# Seated shoulder rehabilitation robot

## Who needs it
Physiotherapy clinics. Therapists tire when they guide and load a patient's arm by hand, and they can't record the exercise. They want a chair with a robot arm that does both.

## What it must do
- Swing 45° inward and 120° outward, elevation 0 to 180°, rotation 90° each way
- 50, 50 and 30 N m, at 60, 71 and 150°/s, both helping and resisting
- 4 kg of arm weight carried at the grip
- Angles read to 0.1°
- Sets of ten repetitions at full load and speed
- Upper-arm length adjustable by 70 mm, forearm by 80 mm; elbow straight or at 90°
- Either arm, changed over without tools

## The patient
- Up to 135 kg: 1350 N on the front of the seat, or standing on the platform
- 400 N on each handle
- Seat adjustable by 230 mm in height; patient and arm adjustable to each other by 170 mm to each side
- Height of the shoulder axis adjustable by 180 mm, apart from the seat

## Safety
- The patient can always push the arm aside
- After a stop or power cut, drive effort is gone within 5 s, and no joint sinks faster than its exercise speed
- IEC 60601-1 and IEC 80601-2-78

## Where it stands
- Clinic room, wiped with disinfectant
- One 230 V socket, 580 W at most, no other supply
- Platform up to 1.1 m wide and 1.5 m long; the arm may reach beyond it
- 160 kg at most
- Plugs into our computer cart: 12-pin M32 connector, RS-232

## Business
- 60 a year, at a works cost of €16,000 or less
- We build clinic machines, with our own machining, sheet metal, welding and assembly. Regional suppliers offer casting, moulding, extrusion, printing, upholstery, plating and electronics.

# The design

## What the arm and the patient ask for

Elevation is hardest with the arm level and fully extended, the grip 822 mm from the axis. The payload takes 4 × 9.81 × 0.822 = 32 N m. The moving tubes and grip, about 2 kg at 0.5 m, add 10 N m. That makes 42 of the 50 N m. Rotation with the elbow bent needs 4 × 9.81 × 0.397 = 16 N m for the payload and about 3 for the forearm, of its 30.

The seat is worst loaded on its front cushion, set fully out: 1350 N × 0.369 m = 498 N m about the seat column.

## An arm that can be pushed back

| Question | Chosen | Rejected, and why |
|---|---|---|
| Joint drive | Pneumatic vane, direct | A geared motor needs only 50 × 1.24 = 62 W, but also a torque sensor to feel light, and it resists when unpowered. A 63 mm rack cylinder gives 2150 N, so it needs a 23 mm pinion radius and 73 mm of stroke, with as much toothed rack: 146 mm before pistons, against a vane housing of 106 × 106 × 104 mm. |
| Either arm | One arm on a head that turns 180° | Two arms double the three dearest joints. |
| Air | Compressor on board | The room offers only a socket. |
| Sideways fit | The seat travels | A travelling head column would need a slot through the cabinet behind the seat. |

The cost limit also weighs on the first two rows.

## Three vanes, two sizes

Torque is pressure × length × (bore² − drum²) / 8, at 0.69 MPa:

- Swing and elevation: 0.69 × 80 × (96² − 32²) / 8 = 56.5 N m
- Rotation: 0.69 × 112 × (62² − 20²) / 8 = 33.3 N m

Seal friction should take about 4 and 2.5 N m, still to be tested. Swing and elevation share housing, plates, shaft and vane. Inside, only the fixed shoe differs, because the swing vane turns 255° to serve both arms and the elevation vane 180°. The bores have no chamfer, which would lead air round the vane.

Rotation at 150°/s sweeps 126 cm³/s, or 60 l/min of free air. Its regulator passes 150 l/min.

## Keeping the swing shaft straight

The swing shaft has two bearings in its actuator and a third in the head plate. The third takes the arm's moment, which would otherwise bend the head floor. Bolts in clearance holes can't line up three bearings, so dowels locate head plate, block, floor and actuator, and the bolts only clamp. The shaft's end is a greased sliding fit in the third bearing. Nothing is pressed through the balls, and the actuator lifts out for new seals.

## Fitting people of different sizes

**Arm.** Slides of 29.9 mm run in 35 mm tubes. Thumb screws drop into index holes every 10 mm, and keys carry the torque. A tapered pin locks the elbow at 0, 45 or 90° without play.

**Seat height.** A bought three-stage column lifts 2000 N. Patient and moving seat weigh at most 1350 + 390 = 1740 N. That leaves 260 N for friction in its guides, which an off-centre patient raises: lifting must be tested that way, and may need a stronger column.

**Seat traverse.** Two profile rails stand 136 mm apart. A front block carries 498 / 0.136 / 2 + 1740 / 4 = 2.3 kN, against a rating of 11.4 kN. The motor's 1.5 N m on a 5 mm lead gives about 1.7 kN at 90 % efficiency, far above rolling and wiper friction. At 110 rpm the seat moves at 9 mm/s.

**Head height.** The 1500 N actuator lifts about 41 kg, or 400 N. At the top of travel the 149 mm lift tube still passes right through its lower guide ring. A brass key takes the swing's reaction. The rear column is 3 mm aluminium, 220 mm across and 883 mm high. Even if all 440 N of head, arm and payload stood 1 m out, it would tilt by only 440,000 × 883 / (70,000 × 12,040,000) = 0.00046 rad, or 0.03°, at 4 MPa.

**Floor.** The slot cover passes through the carriage. With the seat at one end, a person stands on a 415 mm span: 1350 × 415 / 4 / 1728 = 81 MPa in 8 mm aluminium. Acetal glides on the carriage support it there.

## Made sixty times a year

| Pieces | Material | Process and what it asks |
|---|---|---|
| Frame, skirt | S235 | Sawn, laser-cut, rolled, welded; powder coated |
| Cabinet, hood, rear column | Aluminium 5754 | Laser-cut, bent or rolled, welded; powder coated |
| Head cover | DC01 | Laser-cut, bent or rolled, welded |
| Housings, plates, link, drive bed | 6061-T6 | Milled; 120 large housings a year don't repay a die, and the bores need cutting anyway |
| Actuator shafts; vanes | 42CrMo4; S355 | Turned; milled, then pressed and pinned |
| Arm tubes and slides | 6061-T6 | Drawn tube, bored or turned to fit |
| Lift tube; its guides | Stainless 304; acetal | Turned; guides fitted to the measured column |
| Vane and shoe lips | NBR | Compression moulded for rounded edges: four small moulds |
| Flat seals, stop pads | NBR | Cut from sheet |
| Deck, shelves | Plywood | Routed and sealed |
| Cushions | Plywood, foam, artificial leather (vinyl) | Routed; cover stretched over |

Bought parts include rails, ball screw, lift drives, valves, compressor, encoders and stop button.

## Air, wires and stopping

The cabinet and its hood hold the compressor, a 5 l receiver, a water separator and most of the electronics. One 18 mm conduit feeds the head, and two of 13 mm go on to the elevation and rotation drives. The patient's switch hangs in a spring clip on the seat's right side, on a coiled cord that reaches either hand; on the deck, its lead could trip someone. It pulls out sideways, and a groove for the clip keeps it from slipping down. Two leads run from the cabinet to the seat, in loops long enough for the whole traverse. One still lies partly on the deck, so a cable chain behind the seat must carry both. Its place and length have to be worked out for the seat's traverse and lift.

The stop button and the patient's switch each break two channels with force-guided relays. A stop dumps the supply and vents the swing. The valves of elevation and rotation shut, and needle valves join the two sides of each vane, so the arm sinks, damped by the trapped air, onto rubber pads. No brake stops the patient from pushing it aside.

## Order of building

1. Weld and coat the frame; fit the drive bed, traverse, rear column and deck.
2. Fit the cabinet, then the lift tube, turntable and head plate.
3. Test each actuator for leaks on the bench.
4. Stand the link on its bearing, lower the swing actuator's shaft through its hub, and add the cover.
5. Slide on the arm; mount the seat; close the door and calibrate.

## Check against the brief

| Target | Verdict |
|---|---|
| Ranges | Met at each joint, though the stops called for below may leave less with a patient: swing 45/135° for the right arm, 45/120° for the left; elevation 180°; rotation ±90°. Well before the outward end a hanging arm has to be raised to clear the cabinet, or it could trap a hand there: the grip reaches up to 102 mm inward, so it can pass 412 − 102 = 310 mm from the swing axis, and the cabinet's corner stands 361 mm from it. Swung 45° inward, it hangs 78 + 412 × cos 45° = 369 mm from the machine's middle, where it can meet a seat handle, which travels from 275 out to 465 mm. After a power cut the controller can't hold the arm up, so those stops must also keep it clear of the cabinet and the handles |
| Torques | To be tested; about 52, 52 and 30 N m expected |
| Speeds | To be tested |
| 4 kg at the grip | Met if the tests confirm the torques: it needs 42 of 50 N m and 19 of 30 N m |
| 0.1° | Resolution met: 360 / 4096 = 0.09°; accuracy to be tested |
| Ten full repetitions | Missed with all three joints moving at once, which takes about 10 l of free air per repetition; to be tested for one joint. Will one joint at a time do for the buyer? The 100 l for a full set would need a far larger receiver, which adds weight |
| Arm lengths, elbow | Met: 80 and 90 mm; 0, 45 and 90° |
| Change of side without tools | Met: knobs, pins and thumb screws |
| Seat and axis travel | Met: 260 mm, 190 mm each way; 200 mm |
| 1350 N | Slot cover and rail blocks met by calculation; deck, seat column, saddle and seat plate to be tested |
| 400 N on a handle | Tube met: 142 MPa at the flange with the load at the tube's tip, against 205 MPa; weld, screws and saddle to be tested |
| Pushing aside, stopping | To be tested; drive should be gone in about 3 s. The needle valves must be sized so that elevation and rotation sink no faster than 71 and 150°/s |
| Standards, disinfectant | To be tested |
| 230 V, 580 W | To be tested, as the margin is thin: 400 + 24 × 6.5 / 0.88 = 577 W with a 24 V supply of 88 % efficiency at full load |
| Platform | Met: 1100 × 1344 mm with the connector |
| 160 kg | Not shown yet: about 155 kg as drawn. Cabinet, hood and rear column hold 4.64 dm³ of metal. In steel the machine would weigh 178.5 kg; in aluminium it weighs 178.5 − 4.64 × (7.85 − 2.70) = 154.6 kg. That leaves 5 kg for the cable chain and the arm's stops, which have still to be drawn and weighed |
| Cart connector | Met: M32 with 12 pins, wired to an RS-232 driver |
| €16,000 | Not costed; served by one arm, shared actuator pieces, few moulds and the bought seat column |

Trade-offs, not all of them settled:

- The swing and elevation axes cross 210 mm behind the backrest's front face, not in the shoulder. This keeps the head behind the patient, but the hand's path must be tried with people. Seen from the side, from a shoulder at that face, the extended grip is 822 − 210 = 612 mm away when level in front, but √(822² + 210²) = 848 mm when hanging. Swung 90° outward as well, with the arm 412 mm from the swing axis, it is at least √(822² + (210 + 412)²) = 1031 mm away. With the elbow bent below a 425 mm upper arm, and the 397 mm forearm turned outward, that grows to √(425² + (210 + 412 + 397)²) = 1104 mm. Any of these could overstretch the shoulder. Before any trial, stops on swing, elevation and rotation, settable without tools, must keep the grip within the patient's measured reach, even as the arm sinks after a power cut; the range this leaves has to be worked out.
- The swing actuator's front bearing should see about 1.7 kN of its 2.9 kN static rating. If every alignment error adds up, it reaches that rating, so the dowel holes need tolerances that keep it below, or the shaft a stronger bearing.
- The head block's dowel holes are cut in two set-ups, which adds to that error.
- Each vane's two cross pins need matching hole spacing in vane and shaft.
- At the wrist no key helps the thumb screw. Rotation's full torque puts 30 / 0.0117 = 2.6 kN on its 4.5 mm point, or 160 MPa in shear, and 2564 / (4.5 × 3) = 190 MPa on the hole in the aluminium slide. Both have to be tested under repeated load; if the hole wears, the wrist needs a second thumb screw opposite the first, as a key would keep it from being turned.
- The door and many other pieces are drawn without edge breaks, so their drawings call for broken edges, all but the actuators' bores, which are only freed of burrs.

## Still able to overstretch a shoulder

The model that follows has neither the stops on the arm's movement nor the cable chain. Both hold up release; the repetitions wait for the buyer's answer.

design.py (build123d, millimetres) builds the pieces and their assembly, and ends with product, the parts list, where each made piece names the folder of its shop programs. Its other words: bodies: what moves as one, the first standing still; joins: how the copies of a body hold; joints: a tree, each at 0 in the pose drawn; stops: copies that meet at the end of a range; couples: gears, screws, belts and cables; followers: pushed along until they touch; cables: drawn only; order: each copy with the way it comes from, and how far; show: about six seconds of the product at work; carries: the load of its use; yearly: how many are made in a year; spec: the ratings, loads, sizes and flows of such a product; drives: what moves each axis; tools: tool points with their payload; unit: two parts of one bought reducer or screw; tolerances: datums, sizes and fits that matter, by piece. Part 1 of 6:

FILE: design.py
"""Seated shoulder rehabilitation robot: three pneumatic axes on a lifting head, behind a lifting and traversing seat."""

import math
from math import atan2, cos, degrees, radians, sin, sqrt, tan

from build123d import *


# ---------------------------------------------------------------- platform
DECK_HALF_WIDTH, DECK_HALF_LENGTH, DECK_END_R = 550, 660, 490  # an oval of four arcs
DECK_TOP, DECK_T, DECK_EDGE_R = 92, 18, 4
FRAME_TOP = DECK_TOP - DECK_T
SKIRT_INSET, SKIRT_T, SKIRT_LOW = 6, 2, 8
CONNECTOR_Z, CONNECTOR_THREAD = 42, 32
TUBE_W, TUBE_H, TUBE_WALL, TUBE_R = 40, 60, 2, 3  # frame tubes
FRAME_X = 400
CROSS_YS = (-400, -150, 80, 350)
CABLE_X, CABLE_Z, CABLE_HOLE = 364, 52, 20  # the cable way through the cross tubes
FOOT_TAB_Z, FOOT_TAB_T, TAB_W, TAB_L, TAB_HOLE = 24, 8, 40, 40, 24
DECK_TAB_T = 3
FOOT_PAD, FOOT_AF, FOOT_STUD = 2, 24, 40  # the hexagon lies below the skirt, where a flat spanner reaches it
SLOT_Y, SLOT_L, SLOT_W = -35, 656, 186

# ---------------------------------------------------------------- seat traverse
TRAVERSE, OVERRUN = 190, 8  # end switches stop the seat; it can run on by this much before anything meets
RAIL_Y, RAIL_Z, RAIL_W, RAIL_L, RAIL_PITCH, RAIL_HOLES = 68, 36, 15, 620, 60, 11
BEAM_Y, BEAM_W, BEAM_H, BEAM_TOP = 85, 20, 10, 27
BED_L, BED_W, BED_LOW, BED_TOP, BED_BELLY, BED_CHANNEL, BED_RIDGE = 660, 180, 8, 18, 148, 106, (3, 2)
BED_SCREWS = [(x, y) for y in (-84, 84) for x in range(-300, 301, 150)]
BLOCK_X, BLOCK_H, BLOCK_HOLES = 65, 24, (30, 38)
CARRIAGE_Z = RAIL_Z + BLOCK_H
CARRIAGE_L, CARRIAGE_W, CARRIAGE_T = 210, 188, 8
RISER, RISER_W, RISER_Y, RISER_XS = 12, 10, 87, (-96, -32, 32, 96)
FOOT_PLATE_Z, FOOT_PLATE_T = CARRIAGE_Z + CARRIAGE_T + RISER, 8
COVER_STRIP_L, COVER_STRIP_W, COVER_STRIP_T, COVER_STRIP_Z, COVER_POST_X = 652, 162, 8, 70, 317  # it lies inside the deck's slot
WIPER_L, WIPER_T, WIPER_BRUSH, WIPER_IN, WIPER_YS = 150, 2, 12, 9, (-55, 0, 55)
GLIDE_AT, GLIDE_L, GLIDE_PLAY = (92, 16), 10, 0.3
NUT_X, NUT_L, NUT_FLANGE, NUT_HEADS, NUT_PCD = 25, 40, 10, 5, 38
SCREW_Z, SCREW_LEAD, SCREW_FROM, SCREW_TO = 39, 5, NUT_X - TRAVERSE - OVERRUN, NUT_X + NUT_L + NUT_FLANGE + NUT_HEADS + TRAVERSE + OVERRUN
END_SWITCH_X, END_SWITCH_Y, END_SWITCH_GAP, END_SWITCH_HOLES = TRAVERSE + CARRIAGE_L / 2, 38, 1.5, 13
NUT_BLOCK_HOLES = [(NUT_X + NUT_L / 2 + x, y) for x in (-12, 12) for y in (-21, 21)]
SCREW_BEARING, SCREW_PASSAGE, NUT_BORE, MOTOR_PILOT, MOTOR_RECESS = (12, 32, 10), 25, 28.6, 22.1, 35  # the nut finds its place before its screws are tightened
PEDESTAL_W, PEDESTAL_H, PEDESTAL_T, PEDESTAL_HOLES, PEDESTAL_DOWELS = 60, 40, 16, 22, 14
MOTOR_X, MOTOR_BRACKET_T, MOTOR_PCD = SCREW_FROM - 56, 8, 28
COUPLING_Z, COUPLING_L, COUPLING_SCREWS, SHAFT_FLAT = 9, 28, (6, 20), 3

# ---------------------------------------------------------------- seat
SEAT_DOWN, SEAT_UP = 200, 60
STAGES = ((124, 150), (104, 128), (88, 108))  # the three profiles of the seat column
STAGE_L, MIDDLE_Z, MIDDLE_L, TOP_STAGE_Z, STAGE_FLOOR, STAGE_LIP = 248, 120, 234, 220, 20, 6
SEAT_COLUMN_Z = FOOT_PLATE_Z + FOOT_PLATE_T
SEAT_COLUMN_HOLES = (56, 76)
SADDLE_Z = SEAT_COLUMN_Z + TOP_STAGE_Z + STAGE_L
SADDLE_T, SADDLE_FRONT, SADDLE_REAR = 6, -230, 40
RIB_T, RIB_H, RIB_YS, SADDLE_WINDOW = 4, 70, (-86, 16), (230, 100, -160)  # a rib over each edge of the column's top
APRON_HALF, APRON_T, APRON_LOW, APRON_FRONT = 160, 3, 540, -240
APRON_REAR = 22  # longer sides would strike the press brake's ram
SEAT_PLATE_Z, SEAT_PLATE_T, SEAT_REAR = 662, 6, 50
SEAT_W, SEAT_FRONT, SEAT_SEAM, CUSHION_H = 430, -485, -282, 57
PLY_T, VINYL_T, CUSHION_EDGE_R, CUSHION_CORNER_R = 15, 1, 12, 22
SEAT_NUTS = [(x, y) for x in (-120, 120) for y in (-195, 5)]
THIGH_NUTS = [(-85, -420), (85, -420), (0, -365)]
THIGH_SLOT = 40  # the front cushion can be set further out
BACK_Z, BACK_H, BACK_FOOT_W, BACK_TOP_W, BACK_T = 742, 258, 360, 218, 45
BACK_PLATE_T, BACK_PLATE_TOP = 6, 950
BACK_NUTS = [(x, z) for x in (-50, 50) for z in (785, 925)]
GAUGE_X, GAUGE_W, GAUGE_T, GAUGE_Z, GAUGE_SCREW_ZS = 100, 26, 6, 1190, (880, 930)
HANDLE_X, HANDLE_Y, HANDLE_Z, HANDLE_LOW, HANDLE_TIP = 275, -55, 745, 640, -225
HANDLE_D, HANDLE_WALL, HANDLE_R, HANDLE_FLANGE_T, HANDLE_SCREWS, HANDLE_HOLE = 18, 4, 36, 8, 26, 12
SIDE_KNOB, HANDLE_FLANGE_W = (-210, 590), 30
APRON_SCREW = (8, 640)
SEAT_BOX_AT, SEAT_CABLE_HOLE, BOX_H, BOX_HOLES = (-90, -60), (-100, -8), 22, 45

# ---------------------------------------------------------------- rear column and head lift
COLUMN_Y, COLUMN_D, COLUMN_WALL, COLUMN_TOP = 215, 220, 3, 945
LEDGE_X, LEDGE_TOP, LEDGE_W, LEDGE_T, LEDGE_HOLES = 140, 52, 40, 10, 80
COLUMN_FOOT_T = 10
COLUMN_Z = LEDGE_TOP + COLUMN_FOOT_T
HEAD_DOWN, HEAD_UP = 75, 125
COLLAR_D, COLLAR_H, COLLAR_CONE, COLLAR_TOP_D, COLLAR_SPIGOT = 236, 70, 30, 196, 30
GUIDE_SCREW_Z, GUIDE_SLEEVE, GUIDE_KEY, GUIDE_KEY_L, GUIDE_OVERRUN = COLUMN_TOP + 20, (6.3, 10, 26), 10, 50, 5  # the actuator's own end switches end the lift
PLUG_Z, PLUG_ANGLE, COLUMN_CABLE_Z = 885, -35, 552
LIFT_D, LIFT_BORE, LIFT_SEAT, LIFT_PLAY, LIFT_LOW, LIFT_TOP = 149, 140, 141, 0.3, 640, 1115  # turned from a tube of 150 x 5
GUIDE_RING_Z, GUIDE_RING_H = 770, 30
COLUMN_EARTH_ANGLE, COLUMN_EARTH_Z = 125, 300
POST, POST_WALL, POST_R, POST_FOOT_T, POST_HOLES = 25, 2, 2.5, 8, 28
LIFT_PIN_Z, ACTUATOR_RET = 1070, 305
POST_PIN_Z = LIFT_PIN_Z - ACTUATOR_RET - HEAD_DOWN
TABLE_D, TABLE_H, TABLE_SPIGOT = 186, 26, 22
TABLE_TOP = LIFT_TOP + TABLE_H
LOCK_BAR_L, LOCK_BAR_W, LOCK_BAR_T, LOCK_X, LOCK_BAR_HOLES = 270, 40, 18, 117, 55
LOCK_SLOT_W = LOCK_BAR_W + 0.3
THRUST_T, SIDE_STOP_R, SIDE_STOP_W, SIDE_STOP_DEPTH = 1, 45, 6.4, 6

# ---------------------------------------------------------------- head
PLATE_Z = TABLE_TOP + THRUST_T
PLATE_L, PLATE_FRONT, PLATE_REAR, PLATE_T, FASCIA_T, FASCIA_HOLES = 300, -69, 72, 32, 6, 115
PLATE_TOP = PLATE_Z + PLATE_T
PIVOT_D, PIVOT_SEAT, PIVOT_RECESS = 25, 18, 44
SWING_X, SWING_IN, SWING_OUT, LEFT_SWING_OUT = -78, 45, 135, 120
# Two pins in the head plate ride on the turntable. The one on the patient's side stands up and ends the inward swing; the other drops into a dimple.
STOP_PIN_R, STOP_PIN_ANGLE, STOP_PIN_D, STOP_PIN_FOOT, STOP_PIN_FOOT_L, STOP_PIN_UP = 44, 60, 12, 14, 12, 8.5
DIMPLE_D, DIMPLE_ANGLE = 25, 118
SECTOR_R, SECTOR_Z, SECTOR_T, SECTOR_SCREW_R, SECTOR_SCREW_ANGLES, BUFFER_L, BUFFER_T = 52, 2, 8, 26, (0, 125, 235), 16, 6
HEAD_BLOCK_H = 114
HEAD_BLOCK_OUTLINE = [(-20, -40), (0, -63), (128, -63), (128, 58), (83, 58), (-20, 0)]  # the slants make room for the link
HEAD_BOLTS = [(8, -52), (96, -51), (110, 45), (34, 12)]
# Dowels from head plate to block, from block to floor and from floor to A1's front plate hold the swing shaft's three bearings in line.
HEAD_DOWELS, HEAD_DOWEL_D, HEAD_DOWEL_L, HEAD_DOWEL_IN = [(-11, -36), (70, 38)], 6, 20, 12  # pressed so far into both ends of the block
FLOOR_DOWEL_YS = (-25, 25)  # pressed into the floor, on each side of the shaft
HEAD_BLOCK_SCREWS = [(x, HEAD_BLOCK_OUTLINE[1][1], HEAD_BLOCK_H - 8) for x in (18, 118)]
FLOOR_Z, FLOOR_T = PLATE_TOP + HEAD_BLOCK_H, 10
FLOOR_TOP = FLOOR_Z + FLOOR_T
COVER_W, COVER_DEPTH, COVER_T, COVER_SHOULDER, COVER_SLOPE, COVER_ARCH_R, COVER_CORNER_R = 268, 132, 1.5, 144, 38, 196, 20
COVER_SCREW_Y = 25
REAR_GLANDS, SIDE_GLAND, SENSOR_GROMMET = [(-92, 134), (-58, 134)], (-24, 24), (-74, 160)
HEAD_BOX_AT = (41, 42)
MANIFOLD_X, MANIFOLD_Y, MANIFOLD_L, MANIFOLD_W, MANIFOLD_H = 37, -20, 112, 44, 20
STATIONS, STATION_HOLES, MANIFOLD_HOLES, GALLERY = (-50, -39, -28, -9, 16, 41), 17, [(-32, -9), (32, 9)], 70
VALVE_W, REGULATOR_W = 10, 24
BLEED_XS, BLEED_Z, BLEED_HOLES, BLEED_BODY = (-4, 30), 5, 11, (32, 19, 18)

# ---------------------------------------------------------------- vane actuators
# Torque at 0.69 MPa = pressure x length x (bore^2 - drum^2) / 8: 56 N m for A1 and A2 and 33 N m for A3, of which the greased seals take about 4 and 2.5.
END_T, RUN_GAP, TIP_GAP = 12, 0.2, 0.5
LIP_T, LIP_DEPTH, LIP_PROUD, LIP_R, LIP_GROOVE = 3, 3, 0.4, 1, 3.8  # a lip is squeezed by 12 %, and the air presses it to the side of its groove
SHOE_ANGLE, SHOE_PLAY, SHOE_LAND, SHOE_TIP = 45, 0.05, 5, 2
PAD_L, PAD_W, PAD_T, PAD_PROUD = 50, 12, 4, 1.5  # rubber pads on the vane meet the shoe at each end of the range
DOWEL_D, DOWEL_L, VANE_PIN_D = 4, 12, 3
RING_T, DRUM_GAP, JOURNAL_RECESS = 2, 1.75, 24  # flat rings keep the air from passing round the shaft at the drum's ends
# pin: a cross pin's place and length; face_seal: an O-ring's bore and cord, and its groove's width and depth
LARGE = dict(size=106, corner=8, length=80, bore=96, drum=32, vane=10, root=14, pad=34, pin=(12, 16), tie=44.5, screw=5, shaft=25, bearing=(25, 37, 7), port=20, port_z=24,
             face_seal=(99, 1.5, 2, 1.15), dowel=(47, -33), shoe_dowel=(30, 12))
SMALL = dict(size=68, corner=12, length=112, bore=62, drum=20, vane=8, root=8, pad=20, pin=(6, 12), tie=27.5, screw=4, shaft=12, bearing=(12, 28, 8), port=12.5, port_z=70,
             face_seal=(64, 1, 1.4, 0.75), dowel=(30, -21), shoe_dowel=(17, 8))
ACTUATOR_L = LARGE["length"] + 2 * END_T
HALF_TURN, SWING_TURN = 180, SWING_OUT + LEFT_SWING_OUT  # how far the shoes let the vanes turn
CENTRE_DEPTH = 3
SHAFT_OUT, KEY_FROM, KEY_L, KEY_W, KEY_H, KEY_SUNK, KEY_ANGLE = 131, 85, 28, 8, 7, 4, 135  # DIN 6885 key 8 x 7
# The shaft's end is a 25 f7 journal that slides, greased, into the head plate's bearing. The arm's load turns with that inner ring, so only the outer ring is tight.
SHAFT_END_D, SHAFT_END_L, SHAFT_END_BLEND = LARGE["shaft"] - 0.02, LARGE["bearing"][2] + 1, 1
KEYWAY_W, KEYWAY_TO = KEY_W + 0.05, LARGE["shaft"] / 2 + 3.3
STUB_D, STUB_L, ENCODER_HOLES = 8, 14, 24
ENCODER_HUB_D, ENCODER_SET_Z = 14, 9
SEAL_CORD, SEAL_GROOVE, SEAL_DEPTH = 1.5, 2, 1.2

# ---------------------------------------------------------------- swinging link and arm
SHOULDER_Z, ARM_X, ELEVATION = 1230, -490, 18
HUB_D, HUB_LOW, HUB_TOP, HUB_FLAT, HUB_BOSS = 68, SECTOR_Z + SECTOR_T, 109, 20, 36
HUB_SLOT_ANGLES, HUB_SLOT_Z, HUB_SLOT_L, HUB_SLOT_W, HUB_SLOT_DEPTH = (-104, -34), 85, 24, 10, 3
LINK_W, LINK_H, LINK_L, LINK_FLANGE_T = 60, 76, 94, 10
LINK_HUB_HOLES, LINK_FLANGE_HOLES, LINK_CABLE_Z, ENCODER_ROOM = (19, 24), (21, 29), 76, 24
A2_X = SWING_X - HUB_FLAT - LINK_L - LINK_FLANGE_T - ACTUATOR_L
ARM_HUB_D, ARM_HUB_LOW, ARM_HUB_TOP, ARM_HUB_NECK = 88, -26, 26, 52
ARM_SLIT_Y, ARM_SLIT_Z, ARM_SLIT_W = -32, 17, 6
CLIP_Y, CLIP_Z, CLIP_D, CLIP_H, CLIP_EYE = 12, 108, 14, 11, 4.5
NECK_D, NECK_L, NECK_HOLES, NECK_KNOB = 66, 50, 17, 28
RETAIN_Z, RETAIN_W, RETAIN_DEPTH = ARM_X + ARM_HUB_NECK + NECK_KNOB - A2_X, 6.4, 1.5  # the neck knob's groove in the shaft
SWING_VANE = SHOE_ANGLE - 180 + (SWING_OUT - LEFT_SWING_OUT) / 2
SLEEVE_L, SLEEVE_FLOOR, SLEEVE_HOLE = 81, 6, 33
A3_TOP = ARM_HUB_TOP + SMALL["length"] + END_T
CAP_H, CAP_WALL, CAP_BORE, CAP_GLAND_X = 22, 4, 60, 12
A3_JOURNAL, A3_BEARING, A3_BEARING_Z, ARM_HUB_BORE, A3_SEAL_BORE = 20, (20, 42, 12), 4, 44, 20.2  # the bearing lies close under the chamber
SOCKET_D, SOCKET_END, SOCKET_PIN_Z, SOCKET_TIP = 54, -50, -65, -80
ARM_TUBE_D, ARM_TUBE_BORE, SLIDE_D, SLIDE_BORE, GROOVE_W, GROOVE_DEPTH = 35, 30, 29.9, 20, 6.2, 1.8  # the tubes are bored and the slides turned
DOG_D, DOG_L, INDEX_D, INDEX_PITCH, WRIST_STEP, THUMB_STUD, THUMB_EASED = 4.5, 3, 4.6, 10, 45, 12, 1200  # a thumb screw's dog point drops into an index hole; eased by so many degrees, it runs in the groove
CLAMP_D, CLAMP_L, CLAMP_LIP, CLAMP_SCREW = 47, 35, 5, 18
SLIDE_KEY_W, SLIDE_KEY_H, SLIDE_KEY_L, SLIDE_KEY_Z, SLIDE_KEY_R, SLIDE_KEYWAY_DEPTH = 6, 4, 25, 20, 13.25, 1.8  # DIN 6885 key 6 x 4, which carries A3's torque
SLIDE_KEYWAY_W, KEY_WINDOW_W = SLIDE_KEY_W + 0.06, SLIDE_KEY_W + 0.04
UPPER_END, UPPER_OUT, UPPER_SLIDE_TOP, SENSOR_HOLE_Z = -293, 80, -153, -95
ELBOW_Z, ELBOW_D, ELBOW_GAP, ELBOW_FLAT, ELBOW_INDEX_R, ELBOW_STOP_R, ELBOW_SOCKET = -345, 46, 16, 20, 16, 14, 24
FORK_SLOT_Z, FORK_FLAT_Z, ELBOW_STOP_W = 24, 27, 5.2
ELBOW_PIN_D, ELBOW_PIN_OUT, ELBOW_STROKE, ELBOW_TAPER, ELBOW_ANGLES, ELBOW_HOLE = 8, 7.5, 8, 5, (0, 45, 90), 6.5  # the index pin is a cone, which its spring seats without play
TONGUE_T, TONGUE_SHOULDER, TONGUE_FLOOR, TONGUE_L = ELBOW_GAP - 0.2, 25, 30, 48
FORE_END, FORE_IN, FORE_OUT, FORE_SLIDE_TOP, FORE_SLIDE_END = -525, 70, 20, -447, -700
HAND_D, HAND_TOP, HAND_END, HAND_SCREW_Z, GRIP_Z, WRIST_ANGLE = 42, -620, -742, -630, -722, -40
GRIP_BAR_D, GRIP_BAR_L, GRIP_D, GRIP_L = 16, 190, 32, 80

# ---------------------------------------------------------------- cabinet and hood
CABINET_HALF, CABINET_FRONT, CABINET_REAR, CABINET_TOP, CABINET_T, CABINET_RETURN = 277, 237, 516, 462, 2, 40
PAN_T, PAN_H = 3, 40
PAN_TOP = DECK_TOP + PAN_T
PAN_SCREWS = [(x, y) for x in (-245, 245) for y in (270, 490)]
PAN_SIDE_SCREWS, PAN_CABLE_HOLE, PAN_CABLE_D = [(y, 118) for y in (290, 465)], (62, 392), 36
DOOR_T, DOOR_SCREWS = 1.5, [(x, z) for x in (-252, 252) for z in (150, 290, 430)]
FAN_AT, VENT_W, VENT_PITCH = (150, 372), 5, 9  # the fan draws the air out over the compressor
TOP_EARTH_AT, DOOR_EARTH_AT, CLINCH_HOLE = (-70, 335), (-80, 440), {3: 4.2, 4: 5.4}
INLET_AT, INLET_HOLES, LAMP_AT = (400, 238), 20, (345, 238)
PENDANT_GLAND, SEAT_GLANDS = (290, 400), [(275, 280), (275, 170)]
LEAD_HOLE_Y, LEAD_HOLE = -118, 24  # the lift box's leads
SHELF_Z, SHELF_T, SHELF_W, SHELF_L, SHELF_X, SHELF_EDGE_R = CABINET_TOP + CABINET_T, 18, 168, 283, 195, 2
SHELF_SCREWS = [(x, y) for x in (-50, 50) for y in (-100, 100)]
HOOD_HALF, HOOD_T, HOOD_TOP, HOOD_REAR, HOOD_FACET, HOOD_R = 110, 1.5, 865, 515, 125, 105
HOOD_FRONT, HOOD_STRIP_FRONT, HOOD_GLAND, HOOD_CONTROLS = 242, 270, (84, 314), (-62, 0, 62)
HOOD_BAR, HOOD_BAR_YS = 12, (365, 475)
TRAY_X, TRAY_Y, TRAY_W, TRAY_H, TRAY_T, TRAY_FOOT = -150, 420, 170, 320, 2.5, 45
TRAY_SCREWS, TRAY_SLOT, EARTH_AT = [(36, -60), (36, 60)], (-12, 38), (-64, 70)
BOARD_L, BOARD_W, BOARD_T, BOARD_Z, STANDOFF_L = 160, 120, 1.6, 240, 10
BOARD_HOLES = [(x, y) for x in (-75, 0, 75) for y in (-55, 55)]
BOARD_PLUGS = {"supply": (-12, -50), "lifts": (12, -50), "serial": (-30, -50), "lamp": (63, -50), "seat": (42, -50),
               "head": (0, 44), "encoders": (-34, 44), "stop": (40, 50), "dump": (-54, 50), "fan": (-66, 50)}
SUPPLY_Z, DUMP_Z, DUMP_HOLES = 145, 260, [(-20, 0), (20, 0)]
COMPRESSOR_AT, COMPRESSOR_HOLES = (160, 400), [(x, y) for x in (-62, 62) for y in (-65, 65)]
RECEIVER_AT, RECEIVER_HOLES, RECEIVER_D, RECEIVER_LOW, RECEIVER_TOP, RECEIVER_HEAD = (-16, 432), [(-68, 0), (68, 0)], 120, 60, 540, 34  # it reaches up into the hood
SEPARATOR_X, SEPARATOR_D, SEPARATOR_L = 82, 36, 110
BOTTLE_AT, BOTTLE_HOLES, BOTTLE_D, BOTTLE_H = (61, 484), [(-33, 0), (33, 0)], 50, 200
LIFT_BOX_AT, LIFT_BOX_HOLES = (-200, 400), [(0, -92), (0, 92)]
STAND_AT, STAND_W, STAND_T, STAND_ANGLE, STAND_SLOPE, STAND_FOOT, STAND_HOLES = (262, 290), 56, 2, 50, 130, 36, [(-106, -16), (-106, 16)]
STOOL_AT, STOOL_ANGLE = (-12, -508), -6
SWITCH_Z, SWITCH_OUT, SWITCH_CLIP_R, SWITCH_CLIP_T, SWITCH_CLIP_H, SWITCH_CLIP_LIP = 592, 22, 17.02, 0.6, 20, 5  # the right apron screw holds the hand switch's clip

# ---------------------------------------------------------------- worked-out sizes and small tools
END_CENTRE = DECK_HALF_LENGTH - DECK_END_R
DECK_SIDE_R = (DECK_HALF_WIDTH**2 + END_CENTRE**2 - DECK_END_R**2) / (2 * (DECK_HALF_WIDTH - DECK_END_R))
SIDE_CENTRE = DECK_SIDE_R - DECK_HALF_WIDTH
SIDE_ARC = degrees(atan2(END_CENTRE, SIDE_CENTRE))
SKIRT_H = FRAME_TOP - SKIRT_LOW
SKIRT_END_R, SKIRT_SIDE_R = DECK_END_R - SKIRT_INSET - SKIRT_T, DECK_SIDE_R - SKIRT_INSET - SKIRT_T
CROSS_L = 2 * FRAME_X - TUBE_W
CABINET_Y = (CABINET_FRONT + CABINET_REAR) / 2

PITCH = {3: 0.5, 4: 0.7, 5: 0.8, 6: 1, 8: 1.25, 10: 1.5, 12: 1.5, 16: 1.5}
CORE = {3: 2.5, 4: 3.3, 5: 4.2, 6: 5, 8: 6.8, 10: 8.5, 12: 10.5, 16: 14.5}
CLEAR = {3: 3.4, 4: 4.5, 5: 5.5, 6: 6.6, 8: 9, 10: 11}
CAP_HEAD = {3: 5.5, 4: 7, 5: 8.5, 6: 10, 8: 13, 10: 16}
KEY_SIZE = {3: 2.5, 4: 3, 5: 4, 6: 5, 8: 6, 10: 8}
LEAD_IN, TIGHT = 0.5, 0.02  # TIGHT: a seat's interference
X, Y, Z = Vector(1, 0, 0), Vector(0, 1, 0), Vector(0, 0, 1)
ABOVE, BELOW = (Align.CENTER, Align.CENTER, Align.MIN), (Align.CENTER, Align.CENTER, Align.MAX)
SIGNS = [(1, 1), (-1, 1), (-1, -1), (1, -1)]


def at(point, way=Z, across=None):
    """A place whose z axis points along way."""
    return Plane(origin=point, x_dir=across, z_dir=way).location


def polar(r, angle, z=0):
    return Vector(r * cos(radians(angle)), r * sin(radians(angle)), z)


def corners(x, y, z=0):
    return [(a * x, b * y, z) for a, b in SIGNS]


def level(points, z):
    return [(x, y, z) for x, y in points]


def holes(points, d, depth, way=Z, lead=0):
    """Holes in a face that looks along way; lead is a chamfer at the mouth."""
    with Locations(*[at(p, way) for p in points]):
        Cylinder(d / 2, depth, align=BELOW, mode=Mode.SUBTRACT)
        if lead:
            Cone(d / 2, d / 2 + lead, lead, align=BELOW, mode=Mode.SUBTRACT)


def blind_threads(points, m, depth, way=Z):
    holes(points, m, depth, way)
    holes(points, CORE[m], depth + 2 * PITCH[m] + 0.5, way)


def countersunk(points, m, depth, way=Z, head=None):
    """For ISO 10642 heads of 2.24 d."""
    head = head or 2.24 * m
    holes(points, CLEAR[m], depth, way, lead=(head - CLEAR[m]) / 2)


def counterbored(points, m, depth, sink, way=Z):
    holes(points, CLEAR[m], depth, way)
    holes(points, CAP_HEAD[m] + 1, sink, way)


def bent_line(points, radii, t, side):
    """One face of a bent sheet in section. points: the corners of its middle line; radii: inside; side: 1 left, -1 right."""
    points = [Vector(*p) for p in points]
    ways = [(b - a).normalized() for a, b in zip(points, points[1:])]
    shifts = [Z.cross(way) * (side * t / 2) for way in ways]
    last, edges = points[0] + shifts[0], []
    for k, r in enumerate(radii):
        back = (r + t / 2) * tan(radians(ways[k].get_angle(ways[k + 1])) / 2)
        start, end = points[k + 1] - ways[k] * back + shifts[k], points[k + 1] + ways[k + 1] * back + shifts[k + 1]
        edges += [Edge.make_line(last, start), Edge.make_tangent_arc(start, ways[k], end)]
        last = end
    return edges + [Edge.make_line(last, points[-1] + shifts[-1])]


def bent_section(points, radii, t):
    left, right = bent_line(points, radii, t, 1), bent_line(points, radii, t, -1)
    return Face(Wire([*left, Edge.make_line(left[-1] @ 1, right[-1] @ 1), *right[::-1], Edge.make_line(right[0] @ 0, left[0] @ 0)]))


def half_section(*points):
    """Points (radius, z) of a turned piece."""
    return Plane.XZ * Face(Wire.make_polygon([(r, z, 0) for r, z in points]))


def hexagon(af, z=0):
    with BuildSketch(Plane.XY.offset(z)) as sketch:
        RegularPolygon(af / 2, 6, major_radius=False)
    return sketch.sketch


# ================================================================ platform
DECK_TABS = [at((s * (FRAME_X + TUBE_W / 2), y, FRAME_TOP - DECK_TAB_T), Z, s * X) for s in (-1, 1) for y in (-220, 200)] + [
    at((0, CROSS_YS[0] - TUBE_W / 2, FRAME_TOP - DECK_TAB_T), Z, -Y), at((200, CROSS_YS[-1] + TUBE_W / 2, FRAME_TOP - DECK_TAB_T), Z, Y)]
FOOT_TABS = [at((s * 260, y + way * TUBE_W / 2, FOOT_TAB_Z), Z, way * Y) for y, way in ((CROSS_YS[0], -1), (CROSS_YS[-1], 1)) for s in (-1, 1)] + [
    at((s * (FRAME_X + TUBE_W / 2), SLOT_Y, FOOT_TAB_Z), Z, s * X) for s in (-1, 1)]
WOOD_PILOT, WOOD_PILOT_DEPTH = 2.8, 14.5
AIR_UNIT_SCREWS = [(a + x, b + y) for (a, b), points in ((COMPRESSOR_AT, COMPRESSOR_HOLES), (RECEIVER_AT, RECEIVER_HOLES), (BOTTLE_AT, BOTTLE_HOLES)) for x, y in points]
TRAY_FOOT_SCREWS = [(TRAY_X + x, TRAY_Y + y) for x, y in TRAY_SCREWS]


def make_deck():
    joint = Vector(0, END_CENTRE) + polar(DECK_END_R, SIDE_ARC)
    a, b, c, d = [(sx * joint.X, sy * joint.Y) for sx, sy in SIGNS]
    with BuildPart() as deck:
        with BuildSketch():
            with BuildLine():
                ThreePointArc(a, (0, DECK_HALF_LENGTH), b)
                ThreePointArc(b, (-DECK_HALF_WIDTH, 0), c)
                ThreePointArc(c, (0, -DECK_HALF_LENGTH), d)
                ThreePointArc(d, (DECK_HALF_WIDTH, 0), a)
            make_face()
        extrude(amount=DECK_T)
        fillet(deck.edges().group_by(Axis.Z)[-1], DECK_EDGE_R)
        with BuildSketch():
            with Locations((0, SLOT_Y)):
                RectangleRounded(SLOT_L, SLOT_W, 8)
            with Locations((0, COLUMN_Y)):
                Circle(COLUMN_D / 2 + 1.5)
            with Locations(PAN_CABLE_HOLE):
                Circle(PAN_CABLE_D / 2)
        extrude(amount=DECK_T, mode=Mode.SUBTRACT)
        holes([(tab * Pos(TAB_HOLE, 0)).position - Z * tab.position.Z for tab in DECK_TABS], WOOD_PILOT, WOOD_PILOT_DEPTH, -Z)
        holes(level(PAN_SCREWS + AIR_UNIT_SCREWS + TRAY_FOOT_SCREWS, DECK_T), WOOD_PILOT, WOOD_PILOT_DEPTH)
    return deck.part


def skirt(radius, half_angle, connector=False):
    """A rolled strip about the origin, its middle on +x."""
    with BuildPart() as strip:
        revolve(Rot(0, 0, -half_angle) * half_section((radius, 0), (radius + SKIRT_T, 0), (radius + SKIRT_T, SKIRT_H), (radius, SKIRT_H)), Axis.Z, 2 * half_angle)
        if connector:
            holes([(radius + 5, 0, CONNECTOR_Z - SKIRT_LOW)], CONNECTOR_THREAD + 0.5, 10, X)
    return strip.part


def make_front_skirt():
    return skirt(SKIRT_END_R, 90 - SIDE_ARC, connector=True)


def make_rear_skirt():
    return skirt(SKIRT_END_R, 90 - SIDE_ARC)


def make_side_skirt():
    return skirt(SKIRT_SIDE_R, SIDE_ARC)


def box_section(w, h, wall, r):
    with BuildSketch(Plane.YZ) as section:
        RectangleRounded(w, h, r)
        RectangleRounded(w - 2 * wall, h - 2 * wall, r - wall, mode=Mode.SUBTRACT)
    return section.sketch


LONG_INNER, LONG_OUTER = [sqrt(SKIRT_SIDE_R**2 - (FRAME_X + s * TUBE_W / 2 + SIDE_CENTRE) ** 2) - 0.2 for s in (-1, 1)]


def make_long_tube():  # mitred to meet the skirt
    with BuildPart() as tube:
        extrude(box_section(TUBE_W, TUBE_H, TUBE_WALL, TUBE_R), LONG_INNER, both=True)
        with BuildSketch():
            Polygon((-LONG_OUTER, -TUBE_W / 2), (LONG_OUTER, -TUBE_W / 2), (LONG_INNER, TUBE_W / 2), (-LONG_INNER, TUBE_W / 2), align=None)
        extrude(amount=TUBE_H, both=True, mode=Mode.INTERSECT)
    return tube.part


def make_cross_tube():
    with BuildPart() as tube:
        extrude(box_section(TUBE_W, TUBE_H, TUBE_WALL, TUBE_R), CROSS_L / 2, both=True)
        holes([(s * CABLE_X, TUBE_W / 2, CABLE_Z - FRAME_TOP + TUBE_H / 2) for s in (-1, 1)], CABLE_HOLE, TUBE_W, Y)
    return tube.part


def tab(t):
    with BuildSketch() as outline:
        Rectangle(TAB_L, TAB_W, align=(Align.MIN, Align.CENTER))
        fillet(outline.vertices().group_by(Axis.X)[-1], 10)
    return extrude(outline.sketch, t)


def make_foot_tab():
    with BuildPart() as piece:
        tab(FOOT_TAB_T)
        holes([(TAB_HOLE, 0, FOOT_TAB_T)], 10, FOOT_TAB_T)
    return piece.part


def make_deck_tab():
    with BuildPart() as piece:
        tab(DECK_TAB_T)
        countersunk([(TAB_HOLE, 0, 0)], 4, DECK_TAB_T, -Z, head=8)
    return piece.part


RAIL_XS = [(k - (RAIL_HOLES - 1) / 2) * RAIL_PITCH for k in range(RAIL_HOLES)]
LEDGE_L = CROSS_YS[3] - CROSS_YS[2] - TUBE_W
PEDESTAL_XS = (SCREW_FROM - PEDESTAL_T / 2, SCREW_TO + PEDESTAL_T / 2, MOTOR_X + PEDESTAL_T / 2)


PEDESTAL_PINS = [(x, s * PEDESTAL_DOWELS) for x in PEDESTAL_XS for s in (-1, 1)]
END_SWITCH_SCREWS = [(a * END_SWITCH_X + b * END_SWITCH_HOLES, END_SWITCH_Y) for a in (-1, 1) for b in (-1, 1)]


def make_rail_beam():  # welded along a cross tube, to carry the drive bed
    with BuildPart() as beam:
        Box(CROSS_L, BEAM_W, BEAM_H, align=BELOW)
        holes([(x, y - BEAM_Y, 0) for x, y in BED_SCREWS if y > 0], 6, BEAM_H)
    return beam.part


def make_drive_bed():  # the seats of rails and ball screw are milled in one set-up; it is shimmed flat on the beams
    with BuildPart() as bed:
        with BuildSketch(Plane.YZ):
            with Locations((0, RAIL_Z)):
                Rectangle(BED_W, RAIL_Z - BEAM_TOP, align=(Align.CENTER, Align.MAX))
                Rectangle(BED_BELLY, RAIL_Z - BED_LOW, align=(Align.CENTER, Align.MAX))
                Rectangle(BED_CHANNEL, RAIL_Z - BED_TOP, align=(Align.CENTER, Align.MAX), mode=Mode.SUBTRACT)
            with Locations((-RAIL_Y - RAIL_W / 2, RAIL_Z)):  # the front rail lies against this ridge; the rear one is set from the carriage
                Rectangle(*BED_RIDGE, align=(Align.MAX, Align.MIN))
        extrude(amount=BED_L / 2, both=True)
        blind_threads([(x, s * RAIL_Y, RAIL_Z) for s in (-1, 1) for x in RAIL_XS], 4, 9)
        blind_threads(corners(COVER_POST_X, RAIL_Y, RAIL_Z), 4, 12)
        holes(level(BED_SCREWS, RAIL_Z), CLEAR[6], RAIL_Z - BEAM_TOP)
        holes([(x, s * PEDESTAL_HOLES, BED_TOP) for x in PEDESTAL_XS for s in (-1, 1)], 5, BED_TOP - BED_LOW)
        holes(level(END_SWITCH_SCREWS, BED_TOP), 4, BED_TOP - BED_LOW)
        holes(level(PEDESTAL_PINS, BED_TOP), DOWEL_D - TIGHT, DOWEL_L / 2)
    return bed.part


def make_ledge():
    with BuildPart() as ledge:
        Box(LEDGE_W, LEDGE_L, LEDGE_T, align=BELOW)
        holes([(0, s * LEDGE_HOLES, 0) for s in (-1, 1)], 10, LEDGE_T)
    return ledge.part


# ================================================================ seat traverse
def pedestal(t):
    """A block on the drive bed: z along the ball screw, y up."""
    with BuildSketch() as outline:
        with Locations((0, BED_TOP - SCREW_Z)):
            Rectangle(PEDESTAL_W, PEDESTAL_H, align=(Align.CENTER, Align.MIN))
    extrude(outline.sketch, -t)
    counterbored([(s * PEDESTAL_HOLES, BED_TOP - SCREW_Z + PEDESTAL_H, -t / 2) for s in (-1, 1)], 5, PEDESTAL_H, 6, Y)
    holes([(s * PEDESTAL_DOWELS, BED_TOP - SCREW_Z, -t / 2) for s in (-1, 1)], DOWEL_D + TIGHT, DOWEL_L / 2 + 0.5, -Y)


def make_bearing_block():
    with BuildPart() as block:
        pedestal(PEDESTAL_T)
        holes([(0, 0, 0)], SCREW_BEARING[1] - TIGHT, SCREW_BEARING[2], lead=LEAD_IN)  # bearing 6201
        holes([(0, 0, 0)], SCREW_PASSAGE, PEDESTAL_T)
    return block.part


def make_motor_bracket():
    with BuildPart() as bracket:
        pedestal(PEDESTAL_T)
        holes([(0, 0, 0)], MOTOR_RECESS, PEDESTAL_T - MOTOR_BRACKET_T)
        holes([(0, 0, -PEDESTAL_T)], MOTOR_PILOT, MOTOR_BRACKET_T, -Z, lead=LEAD_IN)
        holes([polar(MOTOR_PCD / 2, 45 + 90 * k) for k in range(4)], CLEAR[3], PEDESTAL_T)
    return bracket.part


def make_nut_block():
    top = CARRIAGE_Z - SCREW_Z
    with BuildPart() as block:
        with BuildSketch():
            with Locations((0, top)):
                Rectangle(56, 40, align=(Align.CENTER, Align.MAX))
        extrude(amount=-NUT_L)
        holes([(0, 0, 0)], NUT_BORE, NUT_L, lead=LEAD_IN)
        blind_threads([polar(NUT_PCD / 2, 45 + 90 * k) for k in range(4)], 5, 12)
        blind_threads([(y, top, x - NUT_X - NUT_L) for x, y in NUT_BLOCK_HOLES], 6, 14, Y)
    return block.part


BLOCKS = [(x, y) for x in (-BLOCK_X, BLOCK_X) for y in (-RAIL_Y, RAIL_Y)]
BLOCK_SCREWS = [(x + a * BLOCK_HOLES[0] / 2, y + b * BLOCK_HOLES[1] / 2) for x, y in BLOCKS for a, b in SIGNS]
RISER_SCREWS = [(x, y) for y in (-RISER_Y, RISER_Y) for x in RISER_XS]
WIPER_SCREWS = [(s * (CARRIAGE_L / 2 - WIPER_IN), y) for s in (-1, 1) for y in WIPER_YS]
SEAT_COLUMN_SCREWS = [p[:2] for p in corners(SEAT_COLUMN_HOLES[0] / 2, SEAT_COLUMN_HOLES[1] / 2)]


def make_carriage():
    with BuildPart() as plate:
        with BuildSketch():
            RectangleRounded(CARRIAGE_L, CARRIAGE_W, 4)
        extrude(amount=CARRIAGE_T)
        countersunk(level(BLOCK_SCREWS, CARRIAGE_T), 5, CARRIAGE_T)
        countersunk(level(NUT_BLOCK_HOLES, CARRIAGE_T), 6, CARRIAGE_T)
        holes(level(RISER_SCREWS, CARRIAGE_T), 5, CARRIAGE_T)
        holes(corners(*GLIDE_AT, CARRIAGE_T), 12, CARRIAGE_T)  # for the glides on which the slot cover settles under a foot
    return plate.part


def make_riser():  # reaches up through the slit beside the slot cover
    with BuildPart() as bar:
        Box(CARRIAGE_L, RISER_W, RISER, align=ABOVE)
        holes([(x, 0, RISER) for x in RISER_XS], CLEAR[5], RISER)
    return bar.part


def make_foot_plate():
    with BuildPart() as plate:
        with BuildSketch():
            RectangleRounded(CARRIAGE_L, 2 * RISER_Y + RISER_W, 4)
        extrude(amount=FOOT_PLATE_T)
        holes(level(RISER_SCREWS, FOOT_PLATE_T), CLEAR[5], FOOT_PLATE_T)
        holes(level(WIPER_SCREWS, FOOT_PLATE_T), 5, FOOT_PLATE_T)
        countersunk(level(SEAT_COLUMN_SCREWS, 0), 8, FOOT_PLATE_T, -Z)
    return plate.part


def make_slot_cover():  # one plate that passes through the carriage and bears a person
    with BuildPart() as strip:
        with BuildSketch():
            RectangleRounded(COVER_STRIP_L, COVER_STRIP_W, 3)
        extrude(amount=-COVER_STRIP_T)
        countersunk(corners(COVER_POST_X, RAIL_Y), 4, COVER_STRIP_T)
    return strip.part


# ================================================================ seat
SADDLE_HALF = APRON_HALF - APRON_T - 0.4
SIDE_SCREWS = [(HANDLE_Y + s * HANDLE_SCREWS, HANDLE_LOW) for s in (-1, 1)]
THIGH_Y, THIGH_L = (SEAT_FRONT + SEAT_SEAM - 1) / 2, SEAT_SEAM - 1 - SEAT_FRONT
SEAT_Y, SEAT_L = (SEAT_SEAM + SEAT_REAR - 1) / 2, SEAT_REAR - 1 - SEAT_SEAM


def make_saddle():
    x, top = SADDLE_HALF - SADDLE_T / 2, SEAT_PLATE_Z - SADDLE_Z
    with BuildPart() as saddle:
        with BuildSketch(Plane.XZ.offset(-SADDLE_REAR)):
            add(bent_section([(-x, top), (-x, SADDLE_T / 2), (x, SADDLE_T / 2), (x, top)], (6, 6), SADDLE_T))
        extrude(amount=SADDLE_REAR - SADDLE_FRONT)
        holes([(x, SLOT_Y + y, SADDLE_T) for x, y in SEAT_COLUMN_SCREWS], CLEAR[8], SADDLE_T)
        holes([(*SEAT_CABLE_HOLE, SADDLE_T)], 24, SADDLE_T)
        with BuildSketch():
            with Locations((0, SADDLE_WINDOW[2])):
                RectangleRounded(*SADDLE_WINDOW[:2], 25)
        extrude(amount=SADDLE_T, mode=Mode.SUBTRACT)
        holes([(SEAT_BOX_AT[0] + s * BOX_HOLES, SEAT_BOX_AT[1], SADDLE_T) for s in (-1, 1)], 4, SADDLE_T)
        for s in (-1, 1):
            holes([(s * SADDLE_HALF, y, z - SADDLE_Z) for y, z in (*SIDE_SCREWS, SIDE_KNOB, APRON_SCREW)], 6, SADDLE_T, s * X)
            holes([(s * SADDLE_HALF, HANDLE_Y, HANDLE_LOW - SADDLE_Z)], HANDLE_HOLE, SADDLE_T, s * X)
    return saddle.part


def make_saddle_rib():  # drawn lying
    with BuildPart() as rib:
        with BuildSketch() as outline:
            Rectangle(2 * (SADDLE_HALF - SADDLE_T - 0.1), RIB_H, align=(Align.CENTER, Align.MIN))
            chamfer(outline.vertices().group_by(Axis.Y)[0], 8)
        extrude(amount=RIB_T / 2, both=True)
    return rib.part


def make_apron():
    x, y = APRON_HALF - APRON_T / 2, APRON_FRONT + APRON_T / 2
    with BuildPart() as apron:
        with BuildSketch():
            add(bent_section([(-x, APRON_REAR), (-x, y), (x, y), (x, APRON_REAR)], (3, 3), APRON_T))
        extrude(amount=SEAT_PLATE_Z - APRON_LOW)
        holes([(APRON_HALF, y, z - APRON_LOW) for y, z in (SIDE_KNOB, APRON_SCREW)], CLEAR[6], 2 * APRON_HALF, X)
        with BuildSketch(Plane.YZ):  # the handles' flanges pass through to the saddle
            with Locations((HANDLE_Y, HANDLE_LOW - APRON_LOW)):
                SlotCenterToCenter(2 * HANDLE_SCREWS, HANDLE_FLANGE_W + 2)
        extrude(amount=APRON_HALF, both=True, mode=Mode.SUBTRACT)
    return apron.part

def make_seat_plate():
    w, tongue, front, tip = APRON_HALF + 5, 115, APRON_FRONT - 5, SEAT_FRONT + 20
    with BuildPart() as plate:
        with BuildSketch() as outline:
            Polygon((w, SEAT_REAR), (-w, SEAT_REAR), (-w, front), (-tongue, front - 60), (-tongue, tip), (tongue, tip), (tongue, front - 60), (w, front), align=None)
            fillet(outline.vertices().group_by(Axis.Y)[0], 20)
            with Locations((0, -90)):
                RectangleRounded(180, 170, 30, mode=Mode.SUBTRACT)
            with Locations(*[(x, y - THIGH_SLOT / 4) for x, y in THIGH_NUTS]):
                SlotCenterToCenter(THIGH_SLOT / 2, CLEAR[6], rotation=90, mode=Mode.SUBTRACT)
        extrude(amount=SEAT_PLATE_T)
        holes(level(SEAT_NUTS, SEAT_PLATE_T), CLEAR[6], SEAT_PLATE_T)
    return plate.part


def make_back_plate():  # drawn lying: y is the height above the floor
    low, shoulder, w = SEAT_PLATE_Z - 30, GAUGE_SCREW_ZS[0] - 20, GAUGE_X + GAUGE_W / 2
    with BuildPart() as plate:
        with BuildSketch() as outline:
            Polygon((-w, low), (w, low), (w, BACK_PLATE_TOP), (-w, BACK_PLATE_TOP), align=None)
            fillet(outline.vertices(), 8)
            with Locations((0, shoulder - 5)):
                RectangleRounded(130, 90, 25, mode=Mode.SUBTRACT)
        extrude(amount=-BACK_PLATE_T)
        holes(level(BACK_NUTS, 0), CLEAR[6], BACK_PLATE_T)
        holes([(GAUGE_X, z, 0) for z in GAUGE_SCREW_ZS], 5, BACK_PLATE_T)
    return plate.part


def make_shoulder_gauge():  # carries the marker by which the shoulder is set to the axes; drawn lying
    left, right, low, top = GAUGE_X - GAUGE_W / 2, GAUGE_X + GAUGE_W / 2, GAUGE_Z - GAUGE_W / 2, GAUGE_Z + GAUGE_W / 2
    with BuildPart() as strip:
        with BuildSketch():
            Polygon((left, GAUGE_SCREW_ZS[0] - 15), (right, GAUGE_SCREW_ZS[0] - 15), (right, top - 28), (right - 28, top), (-16, top), (-16, low), (left - 10, low), (left, low - 10), align=None)
            with Locations((32, GAUGE_Z)):
                SlotCenterToCenter(64, CLEAR[8], mode=Mode.SUBTRACT)
        extrude(amount=-GAUGE_T)
        holes([(GAUGE_X, z, 0) for z in GAUGE_SCREW_ZS], CLEAR[5], GAUGE_T)
    return strip.part


CUSHIONS = {  # outline, height, T-nuts; seat and thigh about their own middle, the back about the middle of its foot
    "seat": (corners(SEAT_W / 2, SEAT_L / 2), CUSHION_H, [(x, y - SEAT_Y) for x, y in SEAT_NUTS]),
    "thigh": (corners(SEAT_W / 2, THIGH_L / 2), CUSHION_H, [(x, y - THIGH_Y) for x, y in THIGH_NUTS]),
    "back": ([(BACK_TOP_W / 2, BACK_H), (-BACK_TOP_W / 2, BACK_H), (-BACK_FOOT_W / 2, 0), (BACK_FOOT_W / 2, 0)], BACK_T, [(x, z - BACK_Z) for x, z in BACK_NUTS])}


def cushion_outline(name, inset):
    with BuildSketch() as outline:
        Polygon(*[p[:2] for p in CUSHIONS[name][0]], align=None)
        fillet(outline.vertices(), CUSHION_CORNER_R)
        if inset:
            offset(amount=-inset)
    return outline.sketch


def cushion_shape(name, inset, low=0):
    with BuildPart() as pad:
        extrude(Pos(0, 0, low) * cushion_outline(name, inset), CUSHIONS[name][1] - inset - low, Z)
        fillet(pad.edges().group_by(Axis.Z)[-1], CUSHION_EDGE_R + VINYL_T - inset)
    return pad.part


def cushion_board(name):
    with BuildPart() as board:
        extrude(cushion_outline(name, VINYL_T), PLY_T, Z)
        holes(level(CUSHIONS[name][2], PLY_T), 8, PLY_T)
        holes(level(CUSHIONS[name][2], PLY_T), 20, 2)
    return board.part


def cushion_cover(name):
    with BuildPart() as cover:
        add(cushion_shape(name, 0))
        add(cushion_shape(name, VINYL_T), mode=Mode.SUBTRACT)
    return cover.part


def make_seat_board():
    return cushion_board("seat")


def make_seat_foam():
    return cushion_shape("seat", VINYL_T, PLY_T)


def make_seat_cover():
    return cushion_cover("seat")


def make_thigh_board():
    return cushion_board("thigh")


def make_thigh_foam():
    return cushion_shape("thigh", VINYL_T, PLY_T)


def make_thigh_cover():
    return cushion_cover("thigh")


def make_back_board():
    return cushion_board("back")


def make_back_foam():
    return cushion_shape("back", VINYL_T, PLY_T)


def make_back_cover():
    return cushion_cover("back")


HANDLE_OUT, HANDLE_RISE, HANDLE_AHEAD = HANDLE_X - SADDLE_HALF - HANDLE_FLANGE_T, HANDLE_Z - HANDLE_LOW, HANDLE_Y - HANDLE_TIP


def handle(side):
    """From its flange outward, up, and forward."""
    with BuildPart() as tube:
        with BuildLine() as path:
            FilletPolyline((0, 0, 0), (side * HANDLE_OUT, 0, 0), (side * HANDLE_OUT, 0, HANDLE_RISE), (side * HANDLE_OUT, -HANDLE_AHEAD, HANDLE_RISE), radius=HANDLE_R)
        with BuildSketch(Plane.YZ):
            Circle(HANDLE_D / 2)
            Circle(HANDLE_D / 2 - HANDLE_WALL, mode=Mode.SUBTRACT)
        sweep(path=path.line)
    return tube.part


def make_left_handle():
    return handle(1)


def make_right_handle():
    return handle(-1)


def make_handle_flange():
    with BuildPart() as flange:
        with BuildSketch():
            SlotCenterToCenter(2 * HANDLE_SCREWS, HANDLE_FLANGE_W)
        extrude(amount=-HANDLE_FLANGE_T)
        holes([(s * HANDLE_SCREWS, 0, 0) for s in (-1, 1)], CLEAR[6], HANDLE_FLANGE_T)
        holes([(0, 0, 0)], HANDLE_HOLE, HANDLE_FLANGE_T)
    return flange.part


# ================================================================ rear column and head lift
COLLAR_ANGLES, LIFT_ANGLES = (45, 135, 225, 315), (30, 150, 270)
COLLAR_SCREW_Z, LIFT_SCREW_Z = COLUMN_TOP - COLLAR_SPIGOT / 2, LIFT_TOP - 12
COLUMN_BORE = COLUMN_D - 2 * COLUMN_WALL
POST_LOW, SOCKET_TOP = COLUMN_Z + POST_FOOT_T, LIFT_TOP - TABLE_SPIGOT - POST_FOOT_T
LIFT_GROOVE = [GUIDE_SCREW_Z - LIFT_LOW + s * (way + GUIDE_KEY_L / 2 + GUIDE_OVERRUN) for s, way in ((-1, HEAD_UP), (1, HEAD_DOWN))]
LIFT_GROOVE_W, LIFT_GROOVE_DEPTH, GUIDE_KEYWAY_W = GUIDE_KEY + 0.1, 3, GUIDE_KEY + 0.04
GUIDE_KEY_R = LIFT_D / 2 - LIFT_GROOVE_DEPTH + 0.2 + GUIDE_KEY  # its back
GUIDE_RING_SCREW_Z = GUIDE_RING_Z + GUIDE_RING_H / 2
STOP_PINS = [X * SWING_X + polar(STOP_PIN_R, s * STOP_PIN_ANGLE) for s in (-1, 1)]
DIMPLES, DIMPLE_DEPTH = [(s * STOP_PINS[1].X, STOP_PINS[1].Y) for s in (1, -1)], DIMPLE_D / 2 / tan(radians(DIMPLE_ANGLE / 2))
STOP_PIN_DROP = THRUST_T + DIMPLE_DEPTH - STOP_PIN_FOOT / 2 * (1 / sin(radians(DIMPLE_ANGLE / 2)) - 1)


def make_column():
    with BuildPart() as tube:
        Cylinder(COLUMN_D / 2, COLUMN_TOP - COLUMN_Z, align=ABOVE)
        Cylinder(COLUMN_BORE / 2, COLUMN_TOP - COLUMN_Z, align=ABOVE, mode=Mode.SUBTRACT)
        for angle in COLLAR_ANGLES:
            holes([polar(COLUMN_D / 2, angle, COLLAR_SCREW_Z - COLUMN_Z)], CLEAR[6], 8, polar(1, angle))
        for angle in LIFT_ANGLES:
            countersunk([polar(COLUMN_D / 2, angle, GUIDE_RING_SCREW_Z - COLUMN_Z)], 4, 8, polar(1, angle), head=9.6)
        holes([polar(COLUMN_D / 2, PLUG_ANGLE, PLUG_Z - COLUMN_Z)], 25, 8, polar(1, PLUG_ANGLE))  # to grease the lift tube
        holes([polar(COLUMN_D / 2, 90, COLUMN_CABLE_Z - COLUMN_Z)], 16, 8, Y)  # the actuator's lead
        holes([polar(COLUMN_D / 2, COLUMN_EARTH_ANGLE, COLUMN_EARTH_Z - COLUMN_Z)], 4, 4, polar(1, COLUMN_EARTH_ANGLE))  # earth
    return tube.part


def make_column_foot():
    with BuildPart() as plate:
        with BuildSketch():
            RectangleRounded(2 * LEDGE_X + LEDGE_W, LEDGE_L - 2, 8)
        extrude(amount=-COLUMN_FOOT_T)
        holes(corners(LEDGE_X, LEDGE_HOLES), CLEAR[10], COLUMN_FOOT_T)
        holes([(0, s * POST_HOLES, 0) for s in (-1, 1)], CLEAR[6], COLUMN_FOOT_T)
        holes([(-68, 0, 0), (68, 0, 0)], 56, COLUMN_FOOT_T)
    return plate.part


def make_post_foot():
    with BuildPart() as plate:
        with BuildSketch():
            RectangleRounded(36, 2 * POST_HOLES + 20, 5)
        extrude(amount=-POST_FOOT_T)
        holes([(0, s * POST_HOLES, 0) for s in (-1, 1)], 6, POST_FOOT_T)
    return plate.part


def post(length, pin):
    """Square tube that takes an eye of the lift actuator; it lies along x."""
    with BuildPart() as tube:
        extrude(box_section(POST, POST, POST_WALL, POST_R), length)
        holes([(pin, POST / 2, 0)], 6.2, POST, Y)
    return tube.part


def make_post():
    return post(POST_PIN_Z + 10 - POST_LOW, POST_PIN_Z - POST_LOW)


def make_rod_socket():
    return post(SOCKET_TOP - LIFT_PIN_Z + 10, SOCKET_TOP - LIFT_PIN_Z)


def make_column_collar():  # its spigot is turned to the measured bore of its column
    bore, spigot = (LIFT_D + LIFT_PLAY) / 2, COLUMN_BORE / 2 - 0.2
    with BuildPart() as collar:
        revolve(half_section((bore + 1, -COLLAR_SPIGOT), (spigot - 1, -COLLAR_SPIGOT), (spigot, 1 - COLLAR_SPIGOT), (spigot, 0), (COLLAR_D / 2, 0), (COLLAR_D / 2, COLLAR_H - COLLAR_CONE),
                             (COLLAR_TOP_D / 2, COLLAR_H), (bore + 1, COLLAR_H), (bore, COLLAR_H - 1), (bore, 1 - COLLAR_SPIGOT)), Axis.Z)
        for angle in COLLAR_ANGLES:
            blind_threads([polar(spigot, angle, COLLAR_SCREW_Z - COLUMN_TOP)], 6, 20, polar(1, angle))
        with Locations((0, 0, -COLLAR_SPIGOT)):  # for the guide key
            Box(GUIDE_KEYWAY_W, GUIDE_KEY_R, COLLAR_SPIGOT + COLLAR_H, align=(Align.CENTER, Align.MIN, Align.MIN), mode=Mode.SUBTRACT)
        holes([(0, COLLAR_D / 2, GUIDE_SCREW_Z - COLUMN_TOP)], GUIDE_SLEEVE[1] + 0.2, COLLAR_D / 2 - GUIDE_KEY_R, Y)  # the sleeve on the key's screw stands in it as a peg
    return collar.part


def make_guide_key():  # takes the swing's reaction from the lift tube
    with BuildPart() as key:
        Box(GUIDE_KEY_L, GUIDE_KEY, GUIDE_KEY, align=BELOW)
        holes([(0, 0, 0)], 6, GUIDE_KEY)
    return key.part


def make_lift_tube():
    with BuildPart() as tube:
        Cylinder(LIFT_D / 2, LIFT_TOP - LIFT_LOW, align=ABOVE)
        Cylinder(LIFT_BORE / 2, LIFT_TOP - LIFT_LOW, align=ABOVE, mode=Mode.SUBTRACT)
        with Locations((0, 0, LIFT_TOP - LIFT_LOW)):  # seat of the turntable
            Cylinder(LIFT_SEAT / 2, TABLE_SPIGOT + 2, align=BELOW, mode=Mode.SUBTRACT)
        with BuildSketch(Plane.XZ.offset(-LIFT_D / 2)):  # the guide key runs in this groove
            with Locations((0, sum(LIFT_GROOVE) / 2)):
                SlotCenterToCenter(LIFT_GROOVE[1] - LIFT_GROOVE[0], LIFT_GROOVE_W, rotation=90)
        extrude(amount=LIFT_GROOVE_DEPTH, mode=Mode.SUBTRACT)
        for angle in LIFT_ANGLES:
            countersunk([polar(LIFT_D / 2, angle, LIFT_SCREW_Z - LIFT_LOW)], 5, 8, polar(1, angle), head=12)
    return tube.part
